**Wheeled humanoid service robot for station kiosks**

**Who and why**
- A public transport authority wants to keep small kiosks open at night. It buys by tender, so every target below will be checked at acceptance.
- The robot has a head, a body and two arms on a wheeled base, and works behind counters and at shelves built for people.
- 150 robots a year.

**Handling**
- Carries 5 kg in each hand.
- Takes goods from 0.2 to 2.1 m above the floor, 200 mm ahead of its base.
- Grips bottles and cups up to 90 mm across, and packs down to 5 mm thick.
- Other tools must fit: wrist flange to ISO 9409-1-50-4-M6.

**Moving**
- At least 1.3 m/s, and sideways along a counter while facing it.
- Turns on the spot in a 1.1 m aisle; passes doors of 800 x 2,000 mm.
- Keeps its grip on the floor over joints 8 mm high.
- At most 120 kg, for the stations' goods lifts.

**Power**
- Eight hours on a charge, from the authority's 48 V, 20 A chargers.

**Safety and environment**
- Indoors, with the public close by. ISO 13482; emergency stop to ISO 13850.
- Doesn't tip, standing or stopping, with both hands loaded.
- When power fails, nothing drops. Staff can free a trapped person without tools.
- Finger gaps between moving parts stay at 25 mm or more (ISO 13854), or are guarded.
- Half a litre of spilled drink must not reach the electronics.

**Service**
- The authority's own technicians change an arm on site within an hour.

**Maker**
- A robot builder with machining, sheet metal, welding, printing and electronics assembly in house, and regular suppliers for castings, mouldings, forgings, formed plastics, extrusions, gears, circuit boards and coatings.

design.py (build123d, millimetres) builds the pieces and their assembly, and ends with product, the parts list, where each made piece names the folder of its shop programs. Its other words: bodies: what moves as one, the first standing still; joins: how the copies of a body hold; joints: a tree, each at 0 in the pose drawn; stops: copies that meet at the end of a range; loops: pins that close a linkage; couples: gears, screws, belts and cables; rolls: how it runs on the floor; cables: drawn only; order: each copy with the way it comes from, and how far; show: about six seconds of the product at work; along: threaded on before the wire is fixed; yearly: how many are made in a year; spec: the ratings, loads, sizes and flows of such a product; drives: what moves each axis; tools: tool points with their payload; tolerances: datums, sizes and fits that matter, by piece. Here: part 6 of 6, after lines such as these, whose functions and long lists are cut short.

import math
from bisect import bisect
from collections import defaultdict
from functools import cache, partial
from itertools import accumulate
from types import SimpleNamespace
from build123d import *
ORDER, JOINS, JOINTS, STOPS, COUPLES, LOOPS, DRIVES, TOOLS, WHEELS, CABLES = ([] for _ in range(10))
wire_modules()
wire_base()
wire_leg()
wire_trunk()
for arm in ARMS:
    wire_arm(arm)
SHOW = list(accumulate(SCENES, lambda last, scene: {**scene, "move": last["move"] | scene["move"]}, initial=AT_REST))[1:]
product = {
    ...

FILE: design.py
    # Rails (cable diameters in brackets). Battery 48 V 40 Ah, 80 A peak, to the contactor box (13), which also takes the main switch (4) and, on a fuse of 25 A, the charge socket (6).
    #   Branches, each on its own fuse in the box: wheel controller 40 A, 6 mm2 with the stop signal (10), and from it each wheel's motor, brake and encoder (7);
    #   leg bus 30 A, 4 mm2 (8), from driver to driver through ankle, knee, hip, waist turn and waist tilt; trunk feed 30 A, 4 mm2, with the logic feed 5 A (9); converter 5 A (5).
    #   Release rail 5 A, from the contactor box's own battery, which is charged from ahead of the contactors, and live only after a stop: through the leg's button (3) and, by way of the power board, each arm's (2.5) to that limb's FREE line.
    #   A safe 24 V output of the box opens the rocker lock's valve (3).
    #   Power board: an arm bus 20 A, 1.5 mm2 to each side (5), through seven drivers to the force sensor, whose own fuse guards the gripper (3); neck servos 3 A (3).
    #   24 V 5 A on the power board, from the logic feed, for a load of 80 W: computer with all that it feeds (5), and fans (2.5).
    #   24 V 6 A from the converter: lidar (5) and the chain of sonars (3). Its hub links them and the wheel controller (4) up the leg to the computer (4).
    #   5 V and data from the computer: screen (4), microphones, head and wrist cameras (3), chest cameras and speakers (2.5).
    # Each arm, the neck and the leg (3) have their own CAN bus from the computer (4) by way of the power board, with 120 ohm at both ends; the pair lies in the bus's sleeve, with RUN and FREE.
    # A bus is fine PTFE cores in a braided sleeve, which lie loose in the tight loops over a driver. Its XT30 plug, and the 6 mm plug at the camera lead's far end, pass the arm's 12 mm bores.
    # Each joint's driver has the motor's three phases and the brake's coil on leads, and reads both encoder rings with its own head. Without power the brakes close.
    # Stop by the button on the base (4) or on the back (3), the radio stop or the slot's edges (3). For the joints it is of category 0: RUN drops, which takes the gate supply from
    #   every driver, the instant contactor cuts and shorts the leg's and the trunk's feed, and the brakes close. For the wheels it is of category 1: they ramp down at 1 m/s2,
    #   and their contactor drops after 1.6 s. Logic feed and converter stay on. If power fails, the wheels' small brakes slip at 0.11 g at most, and the rocker locks.
    # While a release button is held, its limb's brakes are open; the shorted bus damps its sinking, and helpers take its weight. A hexagon key through the palm winds a gripper open.
    "cables": CABLES, "order": ORDER, "show": SHOW,
    "spec": {"grams": 108200, "volts": 48, "watts": 180, "run_hours": 8}}
